Small offices, studios and workshops keep about a dozen low-power devices in a 19-inch rack and want to feed them all from one ordinary wall socket. They need a basic 1U rack power strip, without meter, remote control or filter. The equipment's cords hang at the rear, but at least two outlets must be reachable from the front. An overload must cut everything off, and a finger at the front must restore it, with no spare parts. Some buyers fix the strip to a wall or under a counter, with the hardware supplied.

It runs day and night indoors, in dry air, without a fan. The maker works sheet metal and moulds small plastic pieces. It can pay for only one set of new moulds, and it wires by hand. It will build 20,000 a year, at a works cost of at most US$18 with the cord.

| Need | Target or limit |
|---|---|
| Outlets | twelve NEMA 5-15R; neighbouring plugs up to 33 mm wide |
| Plug | blades 6.35 × 1.5 × 17.5 mm, 12.7 apart; ground pin 4.75 × 20.6 mm, 11.9 off their line |
| Supply | NEMA 5-15P, 125 V, 15 A, up to 4 m away |
| Rack, EIA-310 | 482.6 ±0.4 mm wide, 43.65 high at most; holes 465.1 × 31.75; 450 between rails |
| Depth behind the rail's face | 70 mm at most, without plugs and cord |
| Mass with cord | 2.2 kg at most |
| Plug withdrawal | 13 to 67 N; outlets stay put at 67 N |
| Pull on the supply cord | 156 N |
| Air between poles, and to earthed metal | 2 mm at least |
| Ground makes before the blades | by 2 mm at least |
| Existing cord tray, rear | two pairs of M3 screws, 418 mm apart, 20.5 within a pair, centred 3.5 below mid-height |
| Rack bonding lead, rear | M4 screw |

**Design reasoning**

**Twelve outlets in one rack unit**

Height allows one row of outlets per face. Since two must be at the front and the equipment's cords hang at the rear, I put ten at the rear and two in front. A pitch of 37 mm clears 33 mm plugs. With 27 mm faces the rear row is 9 × 37 + 27 = 360 mm long. In a case 435 mm wide that leaves 75 mm for the supply cord, the bonding point and the tray screws. The breaker goes in the front, where a finger reaches it. A fuse would be cheaper, but it needs a spare, so I take a push-to-reset thermal breaker of 15 A.

Depth is the harder limit. The rack flange is 1.5 mm thick and the rear fittings stand 6 mm proud, so the case may be 70 + 1.5 − 6 = 65.5 mm deep. Two rows stand back to back in it. I let the outlet faces stand 5 mm out of the panel, which saves that depth inside. Each row, with its wiring tails, then reaches 30 mm in from the panel. Both rows fit in 57 mm because the front tails fall between the rear ones, 6 mm clear along the row. A tail's tip stays 2.5 mm from the opposite row's bus, which is of the same pole.

**A case that can be wired by hand**

An extruded aluminium tube with end caps would be stiff, but every joint would have to be soldered down a closed tube. I choose two folded steel shells. The rear one has the outlet face, the top and both ends; the front one has the front face and the bottom. Lips of 25 mm on each slide inside the other with 0.3 mm of play, which leaves room for 0.07 mm of powder on each face. The long lips are bent to 92 degrees, so they lean inward and find their way in.

Sheet thickness follows from mass. The shells hold about 102,000 mm² of sheet, so 1 mm of steel weighs about 0.80 kg and the whole strip 1.84 kg with its cord. Sheet of 1.5 mm would add 0.4 kg and break the 2.2 kg limit. A progressive die pierces the blanks, forms the collars and folds the ends; the two long bends are made on the brake. M3 threads get collars 1.9 mm deep, since the bare sheet would give only two turns.

The ears are separate, so that they can be turned. Their four M3 screws stand in a 22 mm square at the middle of each end. Turned by 90 degrees, an ear holds the case 7.25 mm off a wall. The same screws join the shells: two thread into the rear shell, two pass through it into the front shell's end flaps. Two more screws close the front onto spacers, so the case stays shut while the ears are off.

The cord sits 194 mm off centre, so the nearer ear takes (194 + 232.55) / 465.1 = 92 percent of a 156 N pull, or 143 N. The rail's edge is 6.75 mm from the middle of the ear's leg: 143 × 6.75 / (42 × 1.5² / 6) = 61 MPa. An ear of 1 mm would reach 143 MPa, and soft sheet can yield at 140. Hence 1.5 mm.

**One outlet, used twelve times**

Bought snap-in outlets would need 33 jumper leads with 66 terminals in each strip, all fitted by hand. A single moulding for the rear row would need a second tool for the front. With one set of moulds and a cost limit, I design one small outlet that serves both faces, 240,000 a year. It has a body, a cover and three contacts. Both mouldings are glass-filled, flame-retardant nylon.

The body snaps into a 24.6 mm square hole. Three latch arms, 16 mm wide in all, carry a plug's pull into the sheet. At their roots they are 1.36 mm thick, so 67 N presses them with 67 / (16 × 1.36) = 3 MPa. The sheet bears about 1.2 mm outside the middle of the root, which adds 67 × 1.2 / (16 × 1.36² / 6) = 16 MPa of bending. Each barb has two teeth: the inner one suits the usual coated sheet of 1.14 mm, the outer one catches if the coat is thick. A key rib lets the outlet in one way only.

Each contact is a U of 0.8 mm phosphor bronze, stamped and formed on a multi-slide and then tinned. On a blade, a leaf opens by (1.5 − 0.24) / 2 = 0.63 mm. As a cantilever 14 mm long it would press with 3 × 110,000 × 0.273 × 0.63 / 14³ = 21 N; the spine gives a little too, so I count on 19 N. The ground pin's leaves press with about 8 N. At a friction of 0.3 a plug then holds with 0.3 × (4 × 19 + 2 × 8) = 28 N. The ground contact's throat lies 1.5 mm nearer the face than the others, and the pin is 3.1 mm longer than the blades.

The cover is welded on ultrasonically and clamps the contacts against posts in the body. Plug forces therefore go into the plastic and not into the solder joints.

**Six wires for thirty-six contacts**

A stamped bus strip would need dies for two lengths. Round copper wire only has to be straightened, cut and chamfered. At 2 mm it carries 15 / 3.14 = 4.8 A/mm². Each contact's tail has two closed eyes, one for the bus and one for a lead, so wire and tail are hooked together before they are soldered. The rear wires are threaded in through three holes in the end wall away from the cord; the ear covers these holes later, upright or turned, since its leg reaches at least 21 mm each way from the middle of its four screws and the holes end within 11 mm of it. While the ear is off, though, a thin tool could touch the live wire, so a mounting sheet, packed with each strip, tells the buyer to unplug it first. A warning doesn't close the holes, so this hazard stays open: they need insulating plugs, which aren't in the model yet.

The cord's line core goes to the breaker, and a lead from there feeds the last rear outlet. Neutral goes straight to that outlet. The cord's earth core has a nut of its own on a stud welded to the case; the outlets' earth lug sits above it under a second nut. Three looped leads from the seventh rear outlet feed the front pair, so the front shell can stand clear while it is wired.

**Bought parts and assembly**

I buy the breaker, the 4.57 m cord, the strain relief bushing, terminals and fasteners, the clinched M4 post for the bonding lead, and the clinch standoffs and spacers. Stock lengths of 16 and 40 mm add up to the 56 mm from the rear face to the inside of the front.

The earth stud is welded on and the clinch parts are pressed in before powder coating, with threads and earth seats masked. Then the outlets are welded shut and snapped in, the buses threaded and soldered, and only then the spacers screwed in, since they would block two of the wires. The breaker, cord, lugs and leads follow. The front shell slides in, the two case screws close it, and the ears go on with toothed washers that bond them and the shells. Last comes a test of earth continuity, insulation and polarity at every outlet.

**Check against the brief**

- Outlets: met, ten rear and two front, all at 37 mm pitch.
- Overload and reset from the front: met by the breaker.
- Plug: met, with slots 2.2 mm wide for 1.5 mm blades and a 5.4 mm hole for the 4.75 mm pin.
- Supply: met, 15 A and a 4.57 m cord for a socket 4 m away.
- Running day and night without a fan: heating at 15 A is to be tested.
- Width over the ears: 482.2 mm bare. Six coated faces add 0.42 mm, which would take a bare 482.6 mm to 483.02, 0.02 too wide, so each ear is 0.2 mm narrower. Coated, they measure 482.62 mm and leave 0.38 mm for folding errors. Four folds add up in it, so the width over coated ears is still to be measured.
- Height: 42.5 + 0.14 = 42.64 mm. M3 screws in 3.6 mm holes let the shells sit up to 0.3 mm further apart, at 42.94 mm. That leaves 0.71 mm for errors in the two long bends, where a brake strays by 0.1 mm or more. Shells of 43.5 mm would leave 0.01 mm for play and folding together, and many would be too high. The height is still to be measured on coated cases.
- Between the rails: met, 443.6 mm of 450 over the ear screws before powder.
- Rack holes, tray screws and M4 bonding point: met as drawn.
- Depth behind the rail's face: met, 61.5 mm of 70.
- Mass: met, 1.84 kg of 2.2.
- Withdrawal: 28 N by calculation, to be tested, since friction varies.
- Outlet held at 67 N: stress is low, but the teeth's grip is to be tested.
- Cord pull of 156 N: in a rack the ears hold, at 61 MPa against 140; the bushing's grip is to be tested.
- Air: met as drawn, against 2 mm: about 2.8 mm at the narrowest place between poles, and 3.8 mm from a plug's blade to the edge of the earthed sheet. Solder must not eat into it, so samples are to be inspected.
- Ground first: met, by more than 3 mm, where 2 are asked, after the rounded pin tip is allowed for.
- Wall or counter mounting: the same ears fit, turned, but their strength there isn't shown. Their screws sit 14.3 mm from the middle of the leg, so a cord pulled straight off the wall gives 143 × 14.3 / (42 × 1.5² / 6) = 130 MPa, too near 140. Before release the ears need thicker sheet or a steel with a higher guaranteed yield. Four 5 mm wood screws, with wall plugs and with washers that span the 7 mm slots, are packed with each strip and count in its cost.
- Cost: not costed, so US$18 isn't shown; parts, hand wiring and tooling at 20,000 a year have to be added up before release. The single outlet design, the one ear for both sides, the cut wire and the bought hardware serve it.

The price of the soldered buses is that a worn outlet can't be changed in the field.

The wall screws, with their washers and plugs, and the mounting sheet lie loose in the box, so the model that follows leaves them out.

design.py (build123d, millimetres) builds the pieces and their assembly, and ends with product, the parts list, where each made piece names the folder of its shop programs. Its other words: bodies: what moves as one, the first standing still; joins: how the copies of a body hold; joints: a tree, each at 0 in the pose drawn; holds_by: the pair that keeps a setting, or hand, or load; flexible: thin and springy; stops: copies that meet at the end of a range; cables: drawn only; order: each copy with the way it comes from, and how far; show: about six seconds of the product at work; stands: false if it is held, hung or bolted down; mounted: what a wall, door or bench holds; comes_out: pulls right out; prop: only held or worked on; bends: pressed aside as the other moves; yearly: how many are made in a year; spec: the ratings, loads, sizes and flows of such a product; tools: tool points with their payload.

FILE: design.py
"""1U rack power strip: ten rear and two front NEMA 5-15R outlets behind a 15 A breaker."""
from math import cos, radians

from build123d import *


# Case. Shells and all that is set in them have the panel's outer face at z = 0 and the inside at -z.
WIDTH, HEIGHT = 435, 42.5  # EIA-310, 1U: 43.65 at most, with the powder, the screws' play and the folding errors
DEPTH = 57
SHEET, BEND_R = 1, 1
NEST = 0.3  # play between nested flanges, with room for the powder
LIP, LIP_ANGLE = 25, 92  # inner lips and end flaps; the long lips lean inward, as a lead-in
PLAY = 0.1  # a side, round a piece that is located
RELIEF, CORNER_R = 0.5, 0.5  # a wall widens this far past its bend
INSET = SHEET + NEST
M3, M3_CLEAR, COLLAR_H = 3, 3.6, 0.9
TRAY_X, TRAY_Y, TRAY_PITCH = 209, -3.5, 20.5  # M3 holes for a cord tray, with a standoff between each pair
STANDOFF_AF, STANDOFF_TURN, STANDOFF_CORNER = 9.5, 45, 1.5
STANDOFF_D, STANDOFF_L, STANDOFF_BORE = 5.4, 16, 8
SPACER_L, SPACER_AF, SPACER_STUD, SPACER_NECK = DEPTH - SHEET - STANDOFF_L, 5.5, 6, 0.75  # from the standoff to the front shell
STANDOFF_HEAD = 0.2  # the head is pressed flush into the sheet, and is drawn as a thin plate on it
GRIP = 0.04
POST_X, POST_D, POST_H, M4 = 178, 7.9, 6, 4  # ground post: blind, so that no screw reaches the wiring
POST_SHANK, POST_BORE = 5.4, 5.5
ROW_Y = -0.6  # outlets, ground post and cord lie on one line

# Rack ears: EIA-310, 19 inch, 1U
RACK_W, RACK_COLUMNS, RACK_PITCH = 482.6, 465.1, 31.75
EAR_H, EAR_T, EAR_R, EAR_SLOT, EAR_HOLE = 42, 1.5, 2, 10.5, 7
EAR_TRIM = 0.2  # a side: powder on the case and the ears adds 0.42 to the whole width
EAR_W = (RACK_W - WIDTH) / 2 - EAR_TRIM
EAR_LEG = 50
EAR_SCREW_PITCH = 22  # a square: turned by 90 degrees, the ears hold the case 7.25 off a wall or under a counter
EAR_SCREW_IN = (DEPTH - EAR_SCREW_PITCH) / 2

# Outlet face: NEMA 5-15R
OUTLETS, OUTLET_PITCH, OUTLET_FIRST = 10, 37, -182
FRONT_OUTLETS, FRONT_FIRST = 2, -121  # their tails lie between those of the rear row
FACE, FACE_H, FACE_R, FACE_CORNER = 27, 5, 0.8, 1.2
BLADE_PITCH, BLADE_X, PIN_OFFSET = 12.7, 5.3, 11.9
SLOT_W, NEUTRAL_L, LINE_L, PIN_HOLE, LEAD_IN = 2.2, 8.8, 7.2, 5.4, 0.8
PIN_X = BLADE_X - PIN_OFFSET
REAR_XS = [OUTLET_FIRST + i * OUTLET_PITCH for i in range(OUTLETS)]
FRONT_XS = [FRONT_FIRST + i * OUTLET_PITCH for i in range(FRONT_OUTLETS)]

# Outlet body and cover
CUTOUT, BODY, BODY_DEPTH, ROOM = 24.6, 24.2, 18, 21.2
DRAFT, FACE_WALL, RIB, ROOT_R = 0.6, 2, 1.4, 0.25
CROSS_WALL_X, WALL_GAP = -1.7, 3.2  # the middle wall ends short of the latch
SEAT_NOTCH = 0.6
KEY_W, KEY_H, KEY_L = 3, 1, 3
CRUSH_R, CRUSH_L, CRUSH_PITCH = 0.6, 6, 16  # tapered ribs take up the body's play in its cut-out
LATCH_ROOT, LATCH_BARB, LATCH_RAMP, LATCH_SLIT = 15.5, 1, 8, 1
CATCH = 1.6  # a barb is serrated: its outer tooth, this far under the flange, snaps behind the thickest coated sheet
TOOTH_H, TOOTH_CATCH, TOOTH_STEP = 0.6, 1.3, 0.2  # its inner tooth holds a sheet of the usual thickness against the flange
LATCHES = [(0, 0, 8), (180, 4, 4), (180, -4, 4)]  # side in degrees, offset along it, width
TIP_ROOM, TIP_GAP, STOP_L = 0.95, 0.8, 2  # a leaf's tip: its travel to the stop, its gap to the guide, the stop's reach past it
COVER, COVER_T, NEST_W = 24, 1.6, 6.8
WELD = 0.2  # a side: the cover's pad melts into the body's mouth in an ultrasonic shear joint

# Contacts and bus. The leaves reach their stops at 0.45% of strain, and spring back from 0.5%.
STRIP, STRIP_R, SPINE = 0.8, 1.6, 3
FLARE_L, FLARE = 1.4, 35
TAIL_W, TAIL_L, TAIL_R, STRAP_FLAT = 5, 12, 2.4, 0.2
BLADE_CONTACT = {"leaf": 6.4, "length": 9.6, "lean": 17, "neck": 4.2, "tongue": 5.7, "strap": TAIL_W}  # throat 0.24, 19 N a leaf on a 1.5 blade
GROUND_CONTACT = {"leaf": 4, "length": 11.5, "lean": 6.5, "neck": 2.2, "tongue": 3.7, "strap": SPINE}  # throat 3.55, 8 N a leaf on a 4.75 pin, and stands foremost
EYE, BUS_EYE, LEAD_EYE = 2.3, 5.5, 9.5  # closed eyes in each tail hold the bus and a 14 AWG lead before they are soldered
BUS_D, BUS_BEFORE, BUS_PAST, BUS_POINT = 2, 16, 2, 0.5  # the bus reaches past the middles of its end outlets
BUS_HOLE = 3  # the rear buses are threaded in through the left end wall, under the ear
BUS_Z = -BODY_DEPTH - BUS_EYE
POLES = {"neutral": BLADE_PITCH / 2, "ground": 0, "line": -BLADE_PITCH / 2}
SEATS = [(BLADE_X, POLES["neutral"], NEUTRAL_L, BLADE_CONTACT), (BLADE_X, POLES["line"], LINE_L, BLADE_CONTACT), (PIN_X, 0, PIN_HOLE, GROUND_CONTACT)]
GUIDES = [(SEATS[:2], SLOT_W, (-1.6, 1.6)), (SEATS[2:], PIN_HOLE, (0,))]  # seats, their opening, ribs from their middle

# Cord, bushing and plug (NEMA 5-15P)
CORD_X, CORD_D = 194, 9.5
BUSH_D, BUSH_H, BUSH_JAW, BUSH_SEAM = 20.6, 6, 9, 0.6
BUSH_HOLE, BUSH_FLATS, BUSH_TAIL, BUSH_CATCH = 15.9, 14.3, 10, 1.35
BUSH_BORE = 9.2  # the jaw kinks the cord and holds 156 N; drawn as a straight, tight bore
BLADE_W, BLADE_T, BLADE_L, PIN_D, PIN_L = 6.35, 1.5, 17.5, 4.75, 20.6
PLUG_W, PLUG_L, PLUG_TAIL = 26, 26, 20
LEAD_D = 3  # 14 AWG, insulated

# Breaker with 6.35 x 0.8 quick-connect tabs, and the earth stud
BREAKER_X, BREAKER_W, BREAKER_H, BREAKER_L = -182, 14, 30, 23
NECK_D, NECK_FLATS, NECK_L, NUT_AF, NUT_T = 12, 10.7, 8, 14, 2
NECK_HOLE, NECK_HOLE_FLATS = 12.4, 11  # two flats keep the breaker from turning
BUTTON_D, BUTTON_OUT, BUTTON_TRAVEL = 7, 2, 4
TAB_W, TAB_T, TAB_L, TAB_PITCH = 6.35, 0.8, 10, 19
FLAG_GRIP, FLAG_L, FLAG_REACH = 8, 11, 10
STUD_X, STUD_Y, STUD_L, STUD_FLANGE = 172, -9.5, 16, 1
LUG_T, LUG_REACH, LUG_TUBE, LUG_TURNS = 1.6, 14, 4.2, (120, 80)
WASHER_T, M4_NUT_T = 0.8, 3.2
TOOTHED = {M3: (3.2, 6, 0.4), M4: (4.3, 8, 0.5)}  # toothed washers: bore, outside, thickness

UP, DOWN = (Align.CENTER, Align.CENTER, Align.MIN), (Align.CENTER, Align.CENTER, Align.MAX)


def wall_outline(bend, wall, length):
    """The flat of a wall, from its bend outward. A wall that closes a corner is wider than its bend."""
    half = [(bend / 2, 0), (bend / 2, RELIEF), (wall / 2, RELIEF)] if wall > bend + PLAY else [(wall / 2, 0)]
    half.append((wall / 2, length))
    return half + [(-x, y) for x, y in reversed(half)]


def flange(bend, wall, height, angle=90, t=SHEET, r=BEND_R, corner=CORNER_R):
    """A bend and its wall on the +y edge of a panel; at 90 degrees the outer faces lie in z = 0 and y = 0."""
    axis = Axis((0, -r - t, -r - t), (-1, 0, 0))
    inner = Plane(Pos(axis.position) * Rot(-angle, 0, 0) * Pos(0, 0, r))
    with BuildPart() as part:
        with BuildSketch(Plane.XZ.offset(r + t)):
            Rectangle(bend, t, align=(Align.CENTER, Align.MAX))
        revolve(axis=axis, revolution_arc=angle)
        with BuildSketch(inner) as flat:
            Polygon(*wall_outline(bend, wall, height - r - t), align=None)
            fillet(flat.vertices().group_by(Axis.Y)[-1], corner)
        extrude(amount=t, dir=inner.z_dir)
    return part.part


def pan(width, top, bottom, walls):
    """A panel with four flanges. walls: (length, height, angle) of the top, the bottom and the ends."""
    bend = BEND_R + SHEET
    flat_w, flat_h, middle = width - 2 * bend, top - bottom - 2 * bend, (top + bottom) / 2
    with BuildPart() as part:
        with Locations((0, middle)):
            Box(flat_w, flat_h, SHEET, align=DOWN)
        with Locations((0, top)):
            add(flange(flat_w, *walls[0]))
        with Locations(Location((0, bottom), 180)):
            add(flange(flat_w, *walls[1]))
        with Locations(Location((width / 2, middle), -90), Location((-width / 2, middle), 90)):
            add(flange(flat_h, *walls[2]))
    return part.part


REAR_PAN = (WIDTH, HEIGHT / 2, INSET - HEIGHT / 2, [(WIDTH, DEPTH, 90), (WIDTH - 2 * (BEND_R + SHEET), LIP, LIP_ANGLE), (HEIGHT - 3 * INSET - NEST, DEPTH, 90)])
FRONT_PAN = (WIDTH - 2 * INSET, HEIGHT / 2 - INSET, -HEIGHT / 2, [(WIDTH - 2 * (BEND_R + SHEET + INSET), LIP, LIP_ANGLE), (WIDTH, DEPTH, 90), (HEIGHT - 2 * (BEND_R + SHEET) - INSET, LIP, 90)])
TRAY_HOLES = [(side * TRAY_X, TRAY_Y + k * TRAY_PITCH / 2) for side in (-1, 1) for k in (-1, 1)]
STANDOFFS = [(side * TRAY_X, TRAY_Y) for side in (-1, 1)]


def end_holes(width, depth):
    """Places on both end walls at this depth, with z pointing out of the case."""
    return [Location((side * width / 2, k * EAR_SCREW_PITCH / 2, -depth), (0, side * 90, 0)) for side in (-1, 1) for k in (-1, 1)]


def cutout_outline():
    """The square hole for an outlet, with the notch for its key."""
    half = [(CUTOUT / 2, -CUTOUT / 2), (CUTOUT / 2, CUTOUT / 2), (KEY_W / 2 + 2 * PLAY, CUTOUT / 2), (KEY_W / 2 + 2 * PLAY, CUTOUT / 2 + KEY_H)]
    return half + [(-x, y) for x, y in reversed(half)]


def double_d(diameter, flats):
    """A circle with two flats, across x."""
    with BuildSketch() as outline:
        Circle(diameter / 2)
        Rectangle(flats, diameter, mode=Mode.INTERSECT)
    return outline.sketch


def make_rear_shell():
    with BuildPart() as shell:
        add(pan(*REAR_PAN))
        with BuildSketch():
            with Locations([(x, ROW_Y) for x in REAR_XS]):
                Polygon(*cutout_outline(), align=None)
            with Locations((POST_X, ROW_Y)):
                Circle(POST_SHANK / 2)
            with Locations(STANDOFFS):
                Circle(STANDOFF_D / 2)
            with Locations((CORD_X, ROW_Y)):
                add(double_d(BUSH_HOLE, BUSH_FLATS))
        extrude(amount=-SHEET, mode=Mode.SUBTRACT)
        with Locations(*TRAY_HOLES, *end_holes(WIDTH, EAR_SCREW_IN)):  # tapped collars
            Cylinder((M3 + SHEET) / 2, SHEET + COLLAR_H, align=DOWN)
            Hole(M3 / 2, SHEET + COLLAR_H)
        with Locations(end_holes(WIDTH, DEPTH - EAR_SCREW_IN)):
            Hole(M3_CLEAR / 2, SHEET)
        with Locations([Location((-WIDTH / 2, ROW_Y + y, BUS_Z), (0, -90, 0)) for y in POLES.values()]):
            Hole(BUS_HOLE / 2, SHEET)
    return shell.part


def make_front_shell():
    with BuildPart() as shell:
        add(pan(*FRONT_PAN))
        with BuildSketch():
            with Locations([(x, ROW_Y) for x in FRONT_XS]):
                Polygon(*cutout_outline(), align=None)
            with Locations((BREAKER_X, ROW_Y)):
                add(double_d(NECK_HOLE, NECK_HOLE_FLATS))
            with Locations(STANDOFFS):
                Circle(M3_CLEAR / 2)
        extrude(amount=-SHEET, mode=Mode.SUBTRACT)
        with Locations(end_holes(FRONT_PAN[0], EAR_SCREW_IN)):
            Cylinder((M3 + SHEET) / 2, SHEET + COLLAR_H, align=DOWN)
            Hole(M3 / 2, SHEET + COLLAR_H)
    return shell.part


def make_ear():
    """The leg lies against the case at x = 0; the rack flange reaches to +x."""
    with BuildPart() as ear:
        with BuildSketch() as face:
            with Locations((2 * EAR_T, 0)):
                Rectangle(EAR_W - 2 * EAR_T, EAR_H, align=(Align.MIN, Align.CENTER))
            fillet(face.vertices().group_by(Axis.X)[-1], EAR_R)
            with Locations(((RACK_COLUMNS - WIDTH) / 2, 0)):
                Circle(EAR_HOLE / 2, mode=Mode.SUBTRACT)
                with GridLocations(0, RACK_PITCH, 1, 2):
                    SlotOverall(EAR_SLOT, EAR_HOLE, mode=Mode.SUBTRACT)
        extrude(amount=-EAR_T)
        add(flange(EAR_H, EAR_H, EAR_LEG, t=EAR_T, r=EAR_T, corner=EAR_R), rotation=(0, 0, 90))
        with BuildSketch(Plane.YZ):
            with Locations((0, -DEPTH / 2)), GridLocations(EAR_SCREW_PITCH, EAR_SCREW_PITCH, 2, 2):
                Circle(M3_CLEAR / 2)
        extrude(amount=EAR_T, mode=Mode.SUBTRACT)
    return ear.part


def outlet_room():
    """The hollow of an outlet body, from its open back to the face wall."""
    with BuildPart() as room:
        with BuildSketch(Plane.XY.offset(-BODY_DEPTH)):
            RectangleRounded(ROOM, ROOM, 0.5)
        extrude(amount=BODY_DEPTH + FACE_H - FACE_WALL, taper=DRAFT)
        fillet(room.faces().sort_by(Axis.Z)[-1].edges(), ROOT_R)
    return room.part


def outlet_latch(width):
    """The barb of a latch arm on the +x wall, and the slit that frees the arm."""
    with BuildPart() as barb:
        with BuildSketch(Plane.XZ):
            root, tooth, tip = BODY / 2 - 0.5, BODY / 2 + TOOTH_H, BODY / 2 + LATCH_BARB
            Polygon((root, -SHEET), (root, -SHEET - LATCH_RAMP), (tip, -CATCH - 0.5), (tip, -CATCH),
                    (tooth, -TOOTH_CATCH - TOOTH_STEP), (tooth, -TOOTH_CATCH), align=None)
        extrude(amount=width / 2, both=True)
    with BuildPart() as slit:
        with BuildSketch(Plane.YZ.offset(BODY / 2)):
            Rectangle(width + 2 * LATCH_SLIT, LATCH_ROOT, align=(Align.CENTER, Align.MAX))
            with Locations((0, -SHEET)):
                Rectangle(width, LATCH_ROOT, align=(Align.CENTER, Align.MAX), mode=Mode.SUBTRACT)
        extrude(amount=-2)
    return barb.part, slit.part


def leaf_line(length, lean):
    """The middle of a contact's leaf, from the spine over the throat to the flared tip."""
    mid_r = STRIP_R + STRIP / 2
    with BuildLine() as path:
        root = JernArc((SPINE / 2, STRIP / 2), (1, 0), mid_r, 90 + lean)
        spring = PolarLine(root @ 1, length, 90 + lean)
        throat = JernArc(spring @ 1, spring % 1, mid_r, -lean - FLARE)
        PolarLine(throat @ 1, FLARE_L, 90 - FLARE)
    return path.wire()


def make_outlet_body():
    floor = Plane.XY.offset(FACE_H - FACE_WALL)
    room_h, reach = BODY_DEPTH + FACE_H - FACE_WALL, ROOM / 2 - WALL_GAP
    with BuildPart() as body:
        with BuildSketch():
            RectangleRounded(FACE, FACE, FACE_CORNER)
        extrude(amount=FACE_H, taper=DRAFT)
        fillet(body.faces().sort_by(Axis.Z)[-1].edges(), FACE_R)
        with BuildSketch():
            RectangleRounded(BODY, BODY, 0.8)
        extrude(amount=-BODY_DEPTH, taper=DRAFT)
        with Locations((0, BODY / 2)):  # key: the outlet goes into the panel one way only
            Box(KEY_W, 2 * KEY_H, KEY_L, align=DOWN)
        with GridLocations(CRUSH_PITCH, CUTOUT - 2 * CRUSH_R, 2, 2):
            Cone(CRUSH_R / 3, CRUSH_R, CRUSH_L, align=DOWN)
        add(outlet_room(), mode=Mode.SUBTRACT)

        # Two walls part the poles
        for x, length, width in ((CROSS_WALL_X, RIB, ROOM + 1), ((CROSS_WALL_X + reach) / 2, reach - CROSS_WALL_X, RIB)):
            with BuildSketch(floor), Locations((x, 0)):
                Rectangle(length, width)
            extrude(amount=STRIP - room_h, taper=DRAFT)
        for x, y, slot, _ in SEATS:  # posts at both ends of a slot clamp the contact on the cover
            near, far = sorted((CROSS_WALL_X, x / abs(x) * (ROOM + 1) / 2))
            for start, end in ((near, x - slot / 2), (x + slot / 2, far)):
                with BuildSketch(floor), Locations(((start + end) / 2, y)):
                    Rectangle(end - start, RIB)
                extrude(amount=STRIP - room_h, taper=DRAFT)
            with Locations((x / abs(x) * ROOM / 2, y, -BODY_DEPTH)):  # a notch takes the outer end of its spine
                Box(2 * SEAT_NOTCH, SPINE + 4 * PLAY, STRIP, align=UP, mode=Mode.SUBTRACT)

        # Ribs guide blades and pin down to the leaves, then step back and stop the leaves' tips
        for seats, opening, ribs in GUIDES:
            x, _, _, contact = seats[0]
            tip = leaf_line(contact["length"], contact["lean"]) @ 1
            stop = tip.X + STRIP / 2 * cos(radians(FLARE)) + TIP_ROOM
            for gap, end in ((opening, tip.Y + TIP_GAP), (2 * stop, tip.Y - STOP_L)):
                with BuildSketch(floor):
                    with Locations([(x + offset, 0) for offset in ribs]):
                        Rectangle(RIB, ROOM + 1)
                    with Locations([seat[:2] for seat in seats]):
                        Rectangle(ROOM, gap, mode=Mode.SUBTRACT)
                extrude(amount=end - room_h, taper=DRAFT)

        with BuildSketch(floor):
            for x, y, slot, _ in SEATS[:2]:
                with Locations((x, y)):
                    Rectangle(slot, SLOT_W)
            with Locations((PIN_X, 0)):
                Circle(PIN_HOLE / 2)
                Rectangle(PIN_HOLE / 2, PIN_HOLE, align=(Align.MAX, Align.CENTER))
        extrude(amount=FACE_WALL, mode=Mode.SUBTRACT)
        chamfer([e for w in body.faces().sort_by(Axis.Z)[-1].inner_wires() for e in w.edges()], LEAD_IN)

        for turn, y, width in LATCHES:
            barb, slit = outlet_latch(width)
            with Locations(Rot(0, 0, turn) * Pos(0, y)):
                add(slit, mode=Mode.SUBTRACT)
                add(barb)
    return body.part


def make_outlet_cover():
    """The contacts lie on z = 0, in the nests of a pad. The weld sinks until the body's posts bear on them."""
    with BuildPart() as cover:
        with BuildSketch():
            RectangleRounded(COVER, COVER, 0.6)
        extrude(amount=-COVER_T, taper=2)
        with BuildSketch():
            RectangleRounded(ROOM + 2 * WELD, ROOM + 2 * WELD, 0.5 + WELD)
        extrude(amount=STRIP)
        chamfer(cover.edges().group_by(Axis.Z)[-1], WELD + PLAY)
        with BuildSketch():
            for x, y, _, contact in SEATS:
                with Locations((x - contact["neck"], y)):
                    for length, width in ((contact["leaf"] / 2, NEST_W), (contact["tongue"], SPINE + 2 * PLAY)):
                        Rectangle(contact["neck"] + length + PLAY, width, align=(Align.MIN, Align.CENTER))
        extrude(amount=STRIP, mode=Mode.SUBTRACT)
        with BuildSketch():
            for x, y, _, contact in SEATS:  # the tails pass here
                with Locations((x - contact["neck"], y)):
                    Rectangle(TAIL_R + STRIP + PLAY, TAIL_W + 2 * PLAY, align=(Align.MAX, Align.CENTER))
        extrude(amount=COVER_T, both=True, mode=Mode.SUBTRACT)
    return cover.part


def make_contact(leaf, length, lean, neck, tongue, strap):
    """Two leaves rise from a spine on z = 0; at its -x end a strap turns down into a tail with two eyes."""
    with BuildPart() as contact:
        with BuildSketch(), Locations((-neck, 0)):
            Rectangle(neck + tongue, SPINE, align=(Align.MIN, Align.CENTER))
            Rectangle(STRAP_FLAT, strap, align=(Align.MIN, Align.CENTER))
        extrude(amount=STRIP)
        with BuildSketch(Plane.YZ):
            trace(leaf_line(length, lean), STRIP)
            mirror(about=Plane.YZ)
        extrude(amount=leaf / 2, both=True)
        with Locations(Location((-neck - TAIL_R - STRIP, 0, STRIP), 90)):
            add(flange(strap, TAIL_W, TAIL_L + STRIP, t=STRIP, r=TAIL_R))
        with BuildSketch(Plane.YZ.offset(-neck)), Locations((0, -BUS_EYE), (0, -LEAD_EYE)):
            Circle(EYE / 2)
        extrude(amount=-TAIL_R - STRIP, mode=Mode.SUBTRACT)
    return contact.part


def make_blade_contact():
    return make_contact(**BLADE_CONTACT)


def make_ground_contact():
    return make_contact(**GROUND_CONTACT)


def bus_length(outlets):
    return (outlets - 1) * OUTLET_PITCH + BUS_BEFORE + BUS_PAST


def make_bus(outlets):
    with BuildPart() as bus:
        with BuildSketch(Plane.YZ):
            Circle(BUS_D / 2)
        extrude(amount=bus_length(outlets))
        chamfer(bus.edges().filter_by(GeomType.CIRCLE), BUS_POINT)
    return bus.part


def make_rear_bus():
    return make_bus(OUTLETS)


def make_front_bus():
    return make_bus(FRONT_OUTLETS)


# Bought parts

def make_screw():
    """ISO 7045 M3 x 6."""
    with BuildPart() as screw:
        Cylinder(2.8, 2.4, align=UP)
        fillet(screw.edges().sort_by(Axis.Z)[-1], 1.3)
        Cylinder(M3 / 2, 6, align=DOWN)
        chamfer(screw.edges().sort_by(Axis.Z)[0], 0.35)
        with Locations((0, 0, 2.4)):
            for turn in (0, 90):
                Box(3, 0.7, 1.5, rotation=(0, 0, turn), align=DOWN, mode=Mode.SUBTRACT)
    return screw.part


def make_toothed_washer(thread):
    """DIN 6797 A, pressed flat."""
    bore, outside, thickness = TOOTHED[thread]
    with BuildPart() as washer:
        with BuildSketch():
            Circle(outside / 2)
            Circle(bore / 2, mode=Mode.SUBTRACT)
            with PolarLocations(outside / 2, 8):
                Rectangle(thread / 3, thread / 4, mode=Mode.SUBTRACT)
        extrude(amount=thickness)
    return washer.part

def make_lug_seat():
    """ISO 7089 M4: it spreads the nut's force from the stud's small flange over the soft lug."""
    with BuildPart() as washer:
        Cylinder(4.5, WASHER_T, align=UP)
        Hole(2.15)
    return washer.part


def make_nut(thread, flats, height):
    with BuildPart() as nut:
        with BuildSketch():
            RegularPolygon(flats / 2, 6, major_radius=False)
            Circle(thread / 2, mode=Mode.SUBTRACT)
        extrude(amount=height)
    return nut.part


def make_standoff():
    with BuildPart() as standoff:
        with BuildSketch() as head:
            RegularPolygon(STANDOFF_AF / 2, 6, major_radius=False, rotation=STANDOFF_TURN)
            fillet(head.vertices(), STANDOFF_CORNER)
        extrude(amount=STANDOFF_HEAD)
        Cylinder((STANDOFF_D + GRIP) / 2, STANDOFF_L, align=DOWN)
        with Locations((0, 0, -STANDOFF_L)):
            Cylinder(M3 / 2, STANDOFF_BORE, align=UP, mode=Mode.SUBTRACT)
    return standoff.part

def make_spacer():
    with BuildPart() as spacer:
        Cylinder(0.59 * SPACER_AF, SPACER_L, align=UP)
        chamfer(spacer.edges().filter_by(GeomType.CIRCLE), 0.08 * SPACER_AF)
        with BuildSketch():
            RegularPolygon(SPACER_AF / 2, 6, major_radius=False, rotation=30)
        extrude(amount=SPACER_L, mode=Mode.INTERSECT)
        with Locations((0, 0, SPACER_L)):
            Hole(M3 / 2, SPACER_STUD)
        Cylinder(M3 / 2 - 0.325, SPACER_NECK, align=DOWN)
        with Locations((0, 0, -SPACER_NECK)):
            Cylinder(M3 / 2, SPACER_STUD - SPACER_NECK, align=DOWN)
        chamfer(spacer.edges().group_by(Axis.Z)[0], 0.3)
    return spacer.part


def make_ground_post():
    with BuildPart() as post:
        Cylinder(POST_D / 2, POST_H, align=UP)
        chamfer(post.edges().sort_by(Axis.Z)[-1], 0.2)
        Cylinder((POST_SHANK + GRIP) / 2, 0.9, align=DOWN)
        with Locations((0, 0, POST_H)):
            Hole(M4 / 2, POST_BORE)
    return post.part


def make_earth_stud():
    with BuildPart() as stud:
        Cylinder(2.75, STUD_FLANGE, align=UP)
        Cylinder(M4 / 2, STUD_L, align=UP)
        chamfer(stud.edges().sort_by(Axis.Z)[-1], 0.4)
    return stud.part


def make_ring_lug():
    with BuildPart() as lug:
        with BuildSketch():
            Circle(M4)
            Rectangle(LUG_REACH / 2 + 1, LUG_TUBE - 1, align=(Align.MIN, Align.CENTER))
            Circle(M4 / 2 + 0.15, mode=Mode.SUBTRACT)
        extrude(amount=LUG_T)
        with Locations(Location((LUG_REACH, 0, LUG_TUBE / 2), (0, 90, 0))):
            Cylinder(LUG_TUBE / 2, LUG_REACH / 2, align=DOWN)
            Hole(1.3, LUG_REACH / 2 - 1.5)
    return lug.part


def make_bushing():
    with BuildPart() as bush:
        with BuildSketch(Plane.XZ):  # the tail, which snaps behind the panel
            shank = BUSH_HOLE / 2 - PLAY
            Polygon((0, 0), (0, -BUSH_TAIL), (shank - 0.8, -BUSH_TAIL), (shank + 0.6, -BUSH_CATCH), (shank, -BUSH_CATCH), (shank, 0), align=None)
        revolve(axis=Axis.Z)
        Box(BUSH_FLATS - 2 * PLAY, BUSH_D, BUSH_TAIL, align=DOWN, mode=Mode.INTERSECT)
        Cylinder(BUSH_D / 2, BUSH_H, align=UP)
        fillet(bush.faces().sort_by(Axis.Z)[-1].edges(), 3.5)
        chamfer(bush.edges().filter_by_position(Axis.Z, 0, 0).sort_by(SortBy.LENGTH)[-1], 0.6)
        Hole(BUSH_BORE / 2)
        with BuildSketch(Plane.XY.offset(BUSH_H)):  # seams of the jaw that pinches the cord
            with GridLocations(BUSH_JAW + BUSH_SEAM, 0, 2, 1):
                Rectangle(BUSH_SEAM, BUSH_D, align=(Align.CENTER, Align.MAX))
        extrude(amount=2 - BUSH_H - BUSH_TAIL, mode=Mode.SUBTRACT)
        with Locations((0, BUSH_BORE / 2 + 1, BUSH_H)):  # the flat that the pliers bear on
            Box(BUSH_D, BUSH_D, 1, align=(Align.CENTER, Align.MAX, Align.MAX), mode=Mode.SUBTRACT)
    return bush.part


def make_plug():
    """The face lies in z = 0, laid out like an outlet's."""
    with BuildPart() as plug:
        with BuildSketch():
            RectangleRounded(PLUG_W, PLUG_W, 7)
        extrude(amount=5)
        with BuildSketch(Plane.XY.offset(5)):
            RectangleRounded(PLUG_W, PLUG_W, 7)
        with BuildSketch(Plane.XY.offset(PLUG_L)):
            RectangleRounded(CORD_D + 6, CORD_D + 6, 6)
        loft()
        Cylinder(CORD_D / 2 + 1, PLUG_L + PLUG_TAIL, align=UP)
        with Locations([(0, 0, PLUG_L + z) for z in range(2, PLUG_TAIL, 4)]):
            Cylinder(CORD_D / 2 + 2, 2, align=UP)
    return plug.part


def make_plug_blade():
    with BuildPart() as blade:
        Box(BLADE_W, BLADE_T, BLADE_L, align=DOWN)
        chamfer(blade.faces().sort_by(Axis.Z)[0].edges(), 0.5)
    return blade.part


def make_plug_pin():
    with BuildPart() as pin:
        Cylinder(PIN_D / 2, PIN_L, align=DOWN)
        fillet(pin.edges().sort_by(Axis.Z)[0], 1.9)
    return pin.part


def make_breaker():
    """The shoulder, which bears on the inside of the panel, lies in z = 0."""
    with BuildPart() as breaker:
        with BuildSketch():
            RectangleRounded(BREAKER_W, BREAKER_H, 1.5)
        extrude(amount=-BREAKER_L)
        with BuildSketch():
            add(double_d(NECK_D, NECK_FLATS))
        extrude(amount=NECK_L)
        with Locations((0, 0, NECK_L)):
            Hole(BUTTON_D / 2 + PLAY / 2, NECK_L + BUTTON_TRAVEL)
    return breaker.part


def make_breaker_button():
    with BuildPart() as button:
        with Locations((0, 0, -BUTTON_TRAVEL)):
            Cylinder(BUTTON_D / 2, BUTTON_TRAVEL + NECK_L + BUTTON_OUT, align=UP)
        fillet(button.edges().sort_by(Axis.Z)[-1], 0.8)
    return button.part


def make_breaker_tab():
    with BuildPart() as tab:
        Box(TAB_W, TAB_T, TAB_L, align=DOWN)
        chamfer(tab.faces().sort_by(Axis.Z)[0].edges().filter_by(Axis.Y), 0.9)
    return tab.part


def make_flag():
    """Flag receptacle: its mouth lies in z = 0, the wire leaves along +x."""
    with BuildPart() as flag:
        Box(TAB_W + 1, TAB_T + 1.6, FLAG_L, align=DOWN)
        Box(TAB_W, TAB_T - GRIP, FLAG_GRIP, align=DOWN, mode=Mode.SUBTRACT)
        with Locations(Location((FLAG_REACH, 0, -FLAG_L), (0, 90, 0))):
            Cylinder(LUG_TUBE / 2, FLAG_REACH + TAB_W / 2 + 0.5, align=DOWN)
            Hole(1.3, 6)
    return flag.part


def make_flag_sleeve():
    flag = make_flag()
    with BuildPart() as sleeve:
        with BuildSketch(Plane.XZ), Locations((-TAB_W / 2 - 1.3, 0)):
            Rectangle(TAB_W + 2.6, FLAG_L, align=(Align.MIN, Align.MAX))
            with Locations((0, -FLAG_L)):
                Rectangle(FLAG_REACH + TAB_W / 2 + 1.3, LUG_TUBE + 1.6, align=(Align.MIN, Align.CENTER))
        extrude(amount=LUG_TUBE / 2 + 0.8, both=True)
        add(flag, mode=Mode.SUBTRACT)
        Box(TAB_W, TAB_T, FLAG_GRIP, align=DOWN, mode=Mode.SUBTRACT)
        with Locations(Location((FLAG_REACH, 0, -FLAG_L), (0, 90, 0))):
            Hole(1.3, 6)
    return sleeve.part


# Places
REAR = Pos(0, 0, HEIGHT / 2) * Rot(90, 0, 0)
FRONT = Pos(0, DEPTH, HEIGHT / 2) * Rot(0, 0, 180) * Rot(90, 0, 0)
OUTLET_PLACES = [REAR * Pos(x, ROW_Y) for x in REAR_XS] + [FRONT * Pos(x, ROW_Y) for x in FRONT_XS]
REAR_BUSES = {pole: REAR * Pos(OUTLET_FIRST - BUS_BEFORE, ROW_Y + y, BUS_Z) for pole, y in POLES.items()}
FRONT_BUSES = {pole: FRONT * Pos(FRONT_FIRST - BUS_BEFORE, ROW_Y + y, BUS_Z) for pole, y in POLES.items()}
EARS = [FRONT * Rot(0, 0, turn) * Pos(WIDTH / 2, 0) for turn in (0, 180)]
EAR_SEATS = [REAR * place for depth in (EAR_SCREW_IN, DEPTH - EAR_SCREW_IN) for place in end_holes(WIDTH + 2 * EAR_T, depth)]
CASE_SEATS = [FRONT * Pos(x, y) for x, y in STANDOFFS]
BREAKER = FRONT * Pos(BREAKER_X, ROW_Y, -SHEET)
TABS = [BREAKER * Rot(0, 0, turn) * Pos(0, TAB_PITCH / 2, -BREAKER_L) for turn in (180, 0)]  # supply, load
FLAGS = [tab * Pos(0, 0, FLAG_GRIP - TAB_L) for tab in TABS]
STUD = REAR * Pos(STUD_X, STUD_Y, -SHEET) * Rot(0, 180, 0)
TIER = LUG_T + TOOTHED[M4][2] + M4_NUT_T  # the cord's earth lug lies first under a nut of its own, the outlets' lug above it
LUGS = [STUD * Pos(0, 0, STUD_FLANGE + WASHER_T + i * TIER) * Rot(0, 0, turn) for i, turn in enumerate(LUG_TURNS)]
SUPPLY_PLUG = Pos(290, -270, PLUG_W / 2) * Rot(0, -90, 0)  # on a 4.57 m cord, drawn short
LOAD_PLUG = OUTLET_PLACES[-1] * Pos(0, 0, FACE_H)  # a load's plug, without its cord, in a front outlet

if __name__ == "__main__":
    body, cover, blade_contact, ground_contact = make_outlet_body(), make_outlet_cover(), make_blade_contact(), make_ground_contact()
    rear_bus, front_bus, ear, screw, standoff = make_rear_bus(), make_front_bus(), make_ear(), make_screw(), make_standoff()
    washer, lug, tab, flag, sleeve = make_toothed_washer(M3), make_ring_lug(), make_breaker_tab(), make_flag(), make_flag_sleeve()
    spacer, earth_washer, earth_nut = make_spacer(), make_toothed_washer(M4), make_nut(M4, 7, M4_NUT_T)
    plug, blade, pin = make_plug(), make_plug_blade(), make_plug_pin()
    assembly = Compound(children=[
        REAR * make_rear_shell(),  # Rear shell-1
        FRONT * make_front_shell(),  # Front shell-1
        *[place * ear for place in EARS],  # Rack ear
        *[place * body for place in OUTLET_PLACES],  # Outlet body
        *[place * Pos(0, 0, -BODY_DEPTH) * cover for place in OUTLET_PLACES],  # Outlet cover
        *[place * Pos(x, y, -BODY_DEPTH) * blade_contact for place in OUTLET_PLACES for x, y, _, _ in SEATS[:2]],  # Blade contact
        *[place * Pos(PIN_X, 0, -BODY_DEPTH) * ground_contact for place in OUTLET_PLACES],  # Ground contact
        *[place * rear_bus for place in REAR_BUSES.values()],  # Rear bus wire
        *[place * front_bus for place in FRONT_BUSES.values()],  # Front bus wire
        *[REAR * Pos(x, y) * standoff for x, y in STANDOFFS],  # Standoff
        *[REAR * Pos(x, y, -STANDOFF_L) * Rot(0, 180, 0) * spacer for x, y in STANDOFFS],  # Spacer
        REAR * Pos(POST_X, ROW_Y) * make_ground_post(),  # Ground post-1
        STUD * make_earth_stud(),  # Earth stud-1
        STUD * Pos(0, 0, STUD_FLANGE) * make_lug_seat(),  # Lug seat washer-1
        *[place * lug for place in LUGS],  # Earth lug
        *[place * Pos(0, 0, LUG_T) * earth_washer for place in LUGS],  # Earth washer
        *[place * Pos(0, 0, TIER - M4_NUT_T) * earth_nut for place in LUGS],  # Earth nut
        REAR * Pos(CORD_X, ROW_Y) * make_bushing(),  # Strain relief bushing-1
        BREAKER * make_breaker(),  # Breaker-1
        BREAKER * make_breaker_button(),  # Breaker button-1
        *[place * tab for place in TABS],  # Breaker tab
        BREAKER * Pos(0, 0, SHEET) * make_nut(NECK_D, NUT_AF, NUT_T),  # Breaker nut-1
        *[place * flag for place in FLAGS],  # Flag terminal
        *[place * sleeve for place in FLAGS],  # Flag sleeve
        *[place * washer for place in CASE_SEATS + EAR_SEATS],  # Toothed washer
        *[place * Pos(0, 0, TOOTHED[M3][2]) * screw for place in CASE_SEATS],  # Case screw
        *[place * Pos(0, 0, TOOTHED[M3][2]) * screw for place in EAR_SEATS],  # Ear screw
        SUPPLY_PLUG * plug,  # Mains plug-1
        *[SUPPLY_PLUG * Pos(x, y) * blade for x, y, _, _ in SEATS[:2]],  # Mains plug blade
        SUPPLY_PLUG * Pos(PIN_X, 0) * pin,  # Mains plug earth pin-1
        LOAD_PLUG * plug,  # Load plug-1
        *[LOAD_PLUG * Pos(x, y) * blade for x, y, _, _ in SEATS[:2]],  # Load plug blade
        LOAD_PLUG * Pos(PIN_X, 0) * pin,  # Load plug earth pin-1
    ])


def copies(name, first, last=None):
    return [f"{name}-{i}" for i in range(first, (last or first) + 1)]


def on(place, at, way):
    """A point of a cable and its direction there, given in the coordinates of a place."""
    start = (place * Pos(at)).position
    return ["case", list(start), list((place * Pos(at) * Pos(way)).position - start)]


def lead(colour, *points):
    return {"d": LEAD_D, "finish": f"{colour} plastic", "through": list(points)}


def eye(n, pole):
    """The place of the lead's eye in this pole's tail of outlet n."""
    x, y, _, contact = next(seat for seat in SEATS if seat[1] == POLES[pole])
    return OUTLET_PLACES[n - 1] * Pos(x - contact["neck"] - TAIL_R - STRIP / 2, y, -BODY_DEPTH - LEAD_EYE)


def into(n, pole, straight):
    """The last, straight stretch of a lead that ends in this eye."""
    return [on(eye(n, pole), (x, 0, 0), BACK_X) for x in (straight, 0)]


def contacts(n):
    """Neutral, ground and line contact of outlet n."""
    return [f"Blade contact-{2 * n - 1}", f"Ground contact-{n}", f"Blade contact-{2 * n}"]


ALL = OUTLETS + FRONT_OUTLETS
CORD = REAR * Pos(CORD_X, ROW_Y)
JACKET_END = -BUSH_TAIL - 2
TAP = 7  # the rear outlet from which the front ones are fed
COLOURS = {"neutral": "white", "ground": "green", "line": "black"}
BREAKER_UNIT = "thermal circuit breaker 15 A 125 V, push to reset, M12 neck with two flats, 6.35 tabs"
FLAG_UNIT = "insulated flag quick-connect terminal 6.35 x 0.8, 14 AWG"
CORD_SET = "NEMA mains plug 5-15P, 4.57 m cord SJT 14/3, 15 A"
LOAD_UNIT = "NEMA plug 5-15P of the powered equipment"
LOAD_COPIES = ["Load plug-1", *copies("Load plug blade", 1, 2), "Load plug earth pin-1"]
O, X, Y, Z = (0, 0, 0), (1, 0, 0), (0, 1, 0), (0, 0, 1)
BACK_X, BACK_Y, BACK_Z = (-1, 0, 0), (0, -1, 0), (0, 0, -1)

product = {
    "name": "1U rack power strip, 12 NEMA 5-15R outlets, 15 A",
    "yearly": 20000,
    "pieces": {
        "Rear shell": {"folder": "rear_shell", "material": "steel DC01", "finish": "#38383c paint"},
        "Front shell": {"folder": "front_shell", "material": "steel DC01", "finish": "#38383c paint"},
        "Rack ear": {"folder": "rack_ear", "material": "steel DC01", "finish": "#38383c paint"},
        "Outlet body": {"folder": "outlet_body", "material": "PA6-GF30 V0", "finish": "#38383c plastic"},
        "Outlet cover": {"folder": "outlet_cover", "material": "PA6-GF30 V0", "finish": "#38383c plastic"},
        "Blade contact": {"folder": "blade_contact", "material": "phosphor bronze", "finish": "tin", "flexible": True},
        "Ground contact": {"folder": "ground_contact", "material": "phosphor bronze", "finish": "tin", "flexible": True},
        "Rear bus wire": {"folder": "rear_bus", "material": "copper", "finish": "copper"},
        "Front bus wire": {"folder": "front_bus", "material": "copper", "finish": "copper"},
        "Standoff": {"bought": "self-clinching standoff M3 x 16, blind, hexagon head 9.5, for a 5.4 hole in 1 mm sheet, steel", "material": "zinc steel", "finish": "#38383c paint", "grams": 2.6,
                     "threads": [{"male": False, "d": M3, "pitch": 0.5, "from": [0, 0, -STANDOFF_L], "to": [0, 0, STANDOFF_BORE - STANDOFF_L]}]},
        "Spacer": {"bought": "male-female hexagon standoff M3 x 40 + 6, 5.5 across flats, brass", "material": "brass", "finish": "brass", "grams": 8.91,
                   "threads": [{"male": True, "d": M3, "pitch": 0.5, "from": [0, 0, -SPACER_NECK], "to": [0, 0, -SPACER_STUD]},
                               {"male": False, "d": M3, "pitch": 0.5, "from": [0, 0, SPACER_L], "to": [0, 0, SPACER_L - SPACER_STUD]}]},
        "Ground post": {"bought": "self-clinching blind nut M4, 7.9 x 6, for a 5.4 hole in 1 mm sheet, steel", "material": "zinc steel", "finish": "zinc steel", "grams": 1.9,
                        "threads": [{"male": False, "d": M4, "pitch": 0.7, "from": [0, 0, POST_H], "to": [0, 0, POST_H - POST_BORE]}]},
        "Earth stud": {"bought": "weld stud M4 x 16, ISO 13918 PT, steel 4.8, copper plated", "material": "mild steel S235", "finish": "copper plated steel", "grams": 1.35,
                       "threads": [{"male": True, "d": M4, "pitch": 0.7, "from": [0, 0, 2], "to": [0, 0, STUD_L]}]},
        "Lug seat washer": {"bought": "ISO7089 M4"},
        "Earth lug": {"bought": "bare tubular ring terminal 2.5 mm2, M4", "material": "copper, tinned", "finish": "tin", "grams": 1.2},
        "Earth washer": {"bought": "toothed lock washer DIN 6797 A M4", "material": "spring steel", "finish": "zinc steel", "grams": 0.1},
        "Earth nut": {"bought": "ISO4032 M4"},
        "Strain relief bushing": {"bought": "strain relief bushing, hole 15.9 x 14.3, round cord 9.5, head 20.6", "material": "pa6", "finish": "black plastic", "grams": 3},
        "Breaker": {"bought": BREAKER_UNIT, "material": "bakelite", "finish": "black plastic", "grams": 14,
                    "threads": [{"male": True, "d": NECK_D, "pitch": 1, "from": [0, 0, 0], "to": [0, 0, NECK_L]}]},
        "Breaker button": {"bought": BREAKER_UNIT, "material": "pa6", "finish": "black plastic", "grams": 0.6},
        "Breaker tab": {"bought": BREAKER_UNIT, "material": "brass", "finish": "brass", "grams": 0.4},
        "Breaker nut": {"bought": "thin panel nut M12x1, hexagon 14, 2 thick, brass", "material": "brass", "finish": "nickel", "grams": 1.1,
                        "threads": [{"male": False, "d": NECK_D, "pitch": 1, "from": [0, 0, 0], "to": [0, 0, NUT_T]}]},
        "Flag terminal": {"bought": FLAG_UNIT, "material": "brass", "finish": "tin", "grams": 1},
        "Flag sleeve": {"bought": FLAG_UNIT, "material": "pa6", "finish": "blue plastic", "grams": 0.5},
        "Toothed washer": {"bought": "toothed lock washer DIN 6797 A M3", "material": "spring steel", "finish": "blackened steel", "grams": 0.05},
        "Case screw": {"bought": "ISO7045 M3x6", "finish": "blackened steel"},
        "Ear screw": {"bought": "ISO7045 M3x6", "finish": "blackened steel"},
        "Mains plug": {"bought": CORD_SET, "material": "pvc", "finish": "black plastic", "grams": 20},
        "Mains plug blade": {"bought": CORD_SET, "material": "brass", "finish": "brass", "grams": 1.4},
        "Mains plug earth pin": {"bought": CORD_SET, "material": "brass", "finish": "brass", "grams": 3},
        "Load plug": {"bought": LOAD_UNIT, "material": "pvc", "finish": "black plastic", "grams": 20, "prop": True},
        "Load plug blade": {"bought": LOAD_UNIT, "material": "brass", "finish": "brass", "grams": 1.4, "prop": True},
        "Load plug earth pin": {"bought": LOAD_UNIT, "material": "brass", "finish": "brass", "grams": 3, "prop": True},
    },
    "bodies": {"case": ["Rear shell-1"], "button": ["Breaker button-1"], "load plug": LOAD_COPIES},
    "joins": [
        *[[f"Outlet cover-{n}", f"Outlet body-{n}", "weld"] for n in range(1, ALL + 1)],  # ultrasonic
        *[[f"Outlet body-{n}", "Rear shell-1" if n <= OUTLETS else "Front shell-1", "snap"] for n in range(1, ALL + 1)],
        *[[contact, f"{'Rear' if n <= OUTLETS else 'Front'} bus wire-{pole}", "solder"] for n in range(1, ALL + 1) for pole, contact in enumerate(contacts(n), 1)],
        *[[name, "Rear shell-1", "press"] for name in ("Standoff-1", "Standoff-2", "Ground post-1")],  # self-clinching: the sheet flows into a groove
        ["Earth stud-1", "Rear shell-1", "weld"],  # capacitor discharge, before coating
        ["Strain relief bushing-1", "Rear shell-1", "snap"],
        *[[f"Flag terminal-{n}", f"Breaker tab-{n}", "press"] for n in (1, 2)],  # sprung receptacles with a detent
    ],
    "joints": [
        # The breaker's own spring, contacts and stops move and hold its button
        {"name": "trip", "type": "slide", "on": "case", "moves": "button", "at": list(BREAKER.position), "axis": Y, "range": [0, BUTTON_TRAVEL], "holds_by": ["Breaker button-1", "Breaker-1"]},
        {"name": "unplug", "type": "slide", "on": "case", "moves": "load plug", "at": list(LOAD_PLUG.position), "axis": Y, "range": [0, 30], "comes_out": True,
         "holds_by": [contacts(ALL)[0], "Load plug blade-1"]},
    ],
    "stops": [{"joint": "unplug", "at": 0, "between": ["Load plug-1", f"Outlet body-{ALL}"]}],
    # A blade passes between two leaves and spreads each by 0.6; the contacts are drawn free
    "bends": [list(pair) for pair in zip(contacts(ALL), ("Load plug blade-1", "Load plug earth pin-1", "Load plug blade-2"))],

    "cables": [
        {"d": CORD_D, "finish": "black plastic", "through": [
            on(SUPPLY_PLUG, (0, 0, PLUG_L + PLUG_TAIL), Z), on(CORD, (-13, -15.9, 225), (0, 0, -1)), on(CORD, (-3.5, -10, 100), (0.07, 0.13, -1)), on(CORD, (0, 0, BUSH_H), BACK_Z), on(CORD, (0, 0, JACKET_END), BACK_Z)]},
        # Leads are crimped in their terminals; at a tail they pass through the eye, are hooked back and then soldered. They are drawn to the eye
        # The cord's cores: line to the breaker, neutral to the last outlet, ground (with the most slack) to the stud
        lead("black", on(CORD, (1.5, -1.5, JACKET_END), BACK_Z), on(CORD, (1, -2, -42), BACK_Z), on(CORD, (3, -8, -50), BACK_Y), on(CORD, (6, -14, -42), Z),
             on(CORD, (7, -12, -28), Z), on(FLAGS[0], (FLAG_REACH, 0, -FLAG_L), BACK_X)),
        lead("white", on(CORD, (-2, -0.5, JACKET_END), BACK_Z), on(CORD, (-13, -1, -29), BACK_X), on(CORD, (-26, 3, -25), BACK_X), *into(OUTLETS, "neutral", 7)),
        lead("green", on(CORD, (0.5, 2, JACKET_END), BACK_Z), on(CORD, (1, 2, -45), BACK_Z), on(CORD, (3, 9, -52), Y), on(CORD, (6, 15, -45), Z),
             on(CORD, (6, 15, -14), Z), on(CORD, (-4, 14, -5), BACK_X), on(LUGS[0], (LUG_REACH, 0, LUG_TUBE / 2), BACK_X)),
        # Stud and breaker to the last outlet, and so to the buses
        lead("green", on(LUGS[1], (LUG_REACH, 0, LUG_TUBE / 2), X), on(CORD, (-27, 9.5, -14.5), BACK_Z), on(CORD, (-27.5, 3, -19.5), (0, -1, -0.2)), on(CORD, (-31, -2, -24), (-1, 0, -1)),
             *into(OUTLETS, "ground", 14)),
        lead("black", on(FLAGS[1], (FLAG_REACH, 0, -FLAG_L), X), on(CORD, (-30, 13, -28), BACK_Z), on(CORD, (-30, 12, -44), BACK_Z), on(CORD, (-29, 2, -52), BACK_Y),
             on(CORD, (-28, -8, -40), Z), *into(OUTLETS, "line", 7)),
        # Rear row to front row. The loops let the front shell stand clear while it is wired
        *[lead(COLOURS[pole], on(eye(TAP, pole), O, BACK_X), on(OUTLET_PLACES[TAP - 1], (-17, y, -28), (-1, 0, -0.2)), on(OUTLET_PLACES[TAP - 1], (-40, y, -34), BACK_X),
               on(OUTLET_PLACES[TAP - 1], (-62, y, -43), BACK_Z), on(OUTLET_PLACES[TAP - 1], (-45, y, -51), X), on(OUTLET_PLACES[-1], (11, y, -24), BACK_X),
               on(OUTLET_PLACES[-1], (BUS_PAST, y, -BODY_DEPTH - LEAD_EYE), BACK_X), on(eye(ALL, pole), O, BACK_X)) for pole, y in POLES.items()],
    ],

    "order": [
        {"put": ["Rear shell-1"]},
        {"put": ["Earth stud-1"], "from": Y, "travel": 70},
        {"put": [*copies("Standoff", 1, 2), "Ground post-1"], "from": BACK_Y, "travel": 70},  # the shell is then coated, with stud and post masked
        *[step for n in range(1, OUTLETS + 1) for step in (
            {"group": f"outlet {n}", "steps": [{"put": [f"Outlet cover-{n}"]}, {"put": contacts(n), "from": BACK_Y, "travel": 30}, {"put": [f"Outlet body-{n}"], "from": BACK_Y, "travel": 30}]},
            {"put": [f"@outlet {n}"], "from": BACK_Y, "travel": 35})],
        {"put": copies("Rear bus wire", 1, 3), "from": BACK_X, "travel": 380},
        {"put": copies("Spacer", 1, 2), "from": Y, "travel": 50},
        {"group": "cord", "steps": [{"put": ["Mains plug-1", *copies("Mains plug blade", 1, 2), "Mains plug earth pin-1"]}]},
        {"put": ["Strain relief bushing-1"], "from": BACK_Y, "travel": 20},  # it is shut on the cord, and both go in together
        {"put": ["@cord"], "from": Z, "travel": 40},
        *[{"put": [name], "from": Y, "travel": 60} for name in ("Lug seat washer-1", "Earth lug-1", "Earth washer-1", "Earth nut-1", "Earth lug-2", "Earth washer-2", "Earth nut-2")],
        {"group": "front", "steps": [
            {"put": ["Front shell-1"]},
            *[step for n in range(OUTLETS + 1, ALL + 1) for step in (
                {"group": f"outlet {n}", "steps": [{"put": [f"Outlet cover-{n}"]}, {"put": contacts(n), "from": Y, "travel": 30}, {"put": [f"Outlet body-{n}"], "from": Y, "travel": 30}]},
                {"put": [f"@outlet {n}"], "from": Y, "travel": 35})],
            {"put": copies("Front bus wire", 1, 3), "path": [[-60, 0, 0], [0, -45, 0]]},
            {"put": ["Breaker-1", "Breaker button-1", *copies("Breaker tab", 1, 2)], "from": BACK_Y, "travel": 70},
            {"put": ["Breaker nut-1"], "from": Y, "travel": 15},
            *[{"put": [f"Flag terminal-{n}", f"Flag sleeve-{n}"], "from": BACK_Y, "travel": 40} for n in (1, 2)]]},
        {"put": ["@front"], "from": Y, "travel": 70},
        {"put": copies("Toothed washer", 1, 2), "from": Y, "travel": 15},
        {"put": copies("Case screw", 1, 2), "from": Y, "travel": 15},
        {"put": ["Rack ear-1"], "from": BACK_X, "travel": 20},
        {"put": ["Rack ear-2"], "from": X, "travel": 20},
        {"put": copies("Toothed washer", 3, 4) + copies("Toothed washer", 7, 8), "from": BACK_X, "travel": 35},
        {"put": copies("Toothed washer", 5, 6) + copies("Toothed washer", 9, 10), "from": X, "travel": 35},
        {"put": copies("Ear screw", 1, 2) + copies("Ear screw", 5, 6), "from": BACK_X, "travel": 35},
        {"put": copies("Ear screw", 3, 4) + copies("Ear screw", 7, 8), "from": X, "travel": 35},
        {"put": LOAD_COPIES, "from": Y, "travel": 30},
    ],
    "show": [
        {"move": {"unplug": 30}, "seconds": 1.2}, {"move": {"unplug": 0}, "seconds": 1.2},
        {"move": {"trip": BUTTON_TRAVEL}, "seconds": 0.4}, {"move": {"unplug": 30}, "seconds": 1.2},
        {"move": {"trip": 0}, "seconds": 0.8}, {"move": {"unplug": 0}, "seconds": 1.2},
    ],
    "stands": False,
    "mounted": copies("Rack ear", 1, 2),
    "spec": {
        "volts": 120, "ip": 20,
        "watts": 1800,  # what it passes on at 15 A; its own loss, without the cord, is about 3 W
        "grams": 1170,  # without the 670 g of cord
        "mates": [["Rack ear-1", "rack 19 1U"], ["Outlet body-1", "NEMA 5-15R"], ["Mains plug-1", "NEMA 5-15P"], ["Ground post-1", "M4"]],
        "swap": {"pull": Y, "grip": "Rack ear-1", "tools": True},
        "amps": {name: 15 for name in ("Rear bus wire-1", "Rear bus wire-3", "Front bus wire-1", "Front bus wire-3", "Blade contact-1")},
        "live": {name: 125 for name in ("Rear bus wire-3", "Front bus wire-3", *copies("Breaker tab", 1, 2), *copies("Flag terminal", 1, 2), *(contacts(n)[2] for n in range(1, ALL + 1)))},
        "loads": [{"on": "Outlet body-5", "newtons": 67, "way": BACK_Y}, {"on": "Outlet body-6", "newtons": 250, "way": Y},
                  {"on": "Outlet cover-5", "newtons": 67, "way": Y}, {"on": "Strain relief bushing-1", "newtons": 156, "way": BACK_Y}],
    },
}
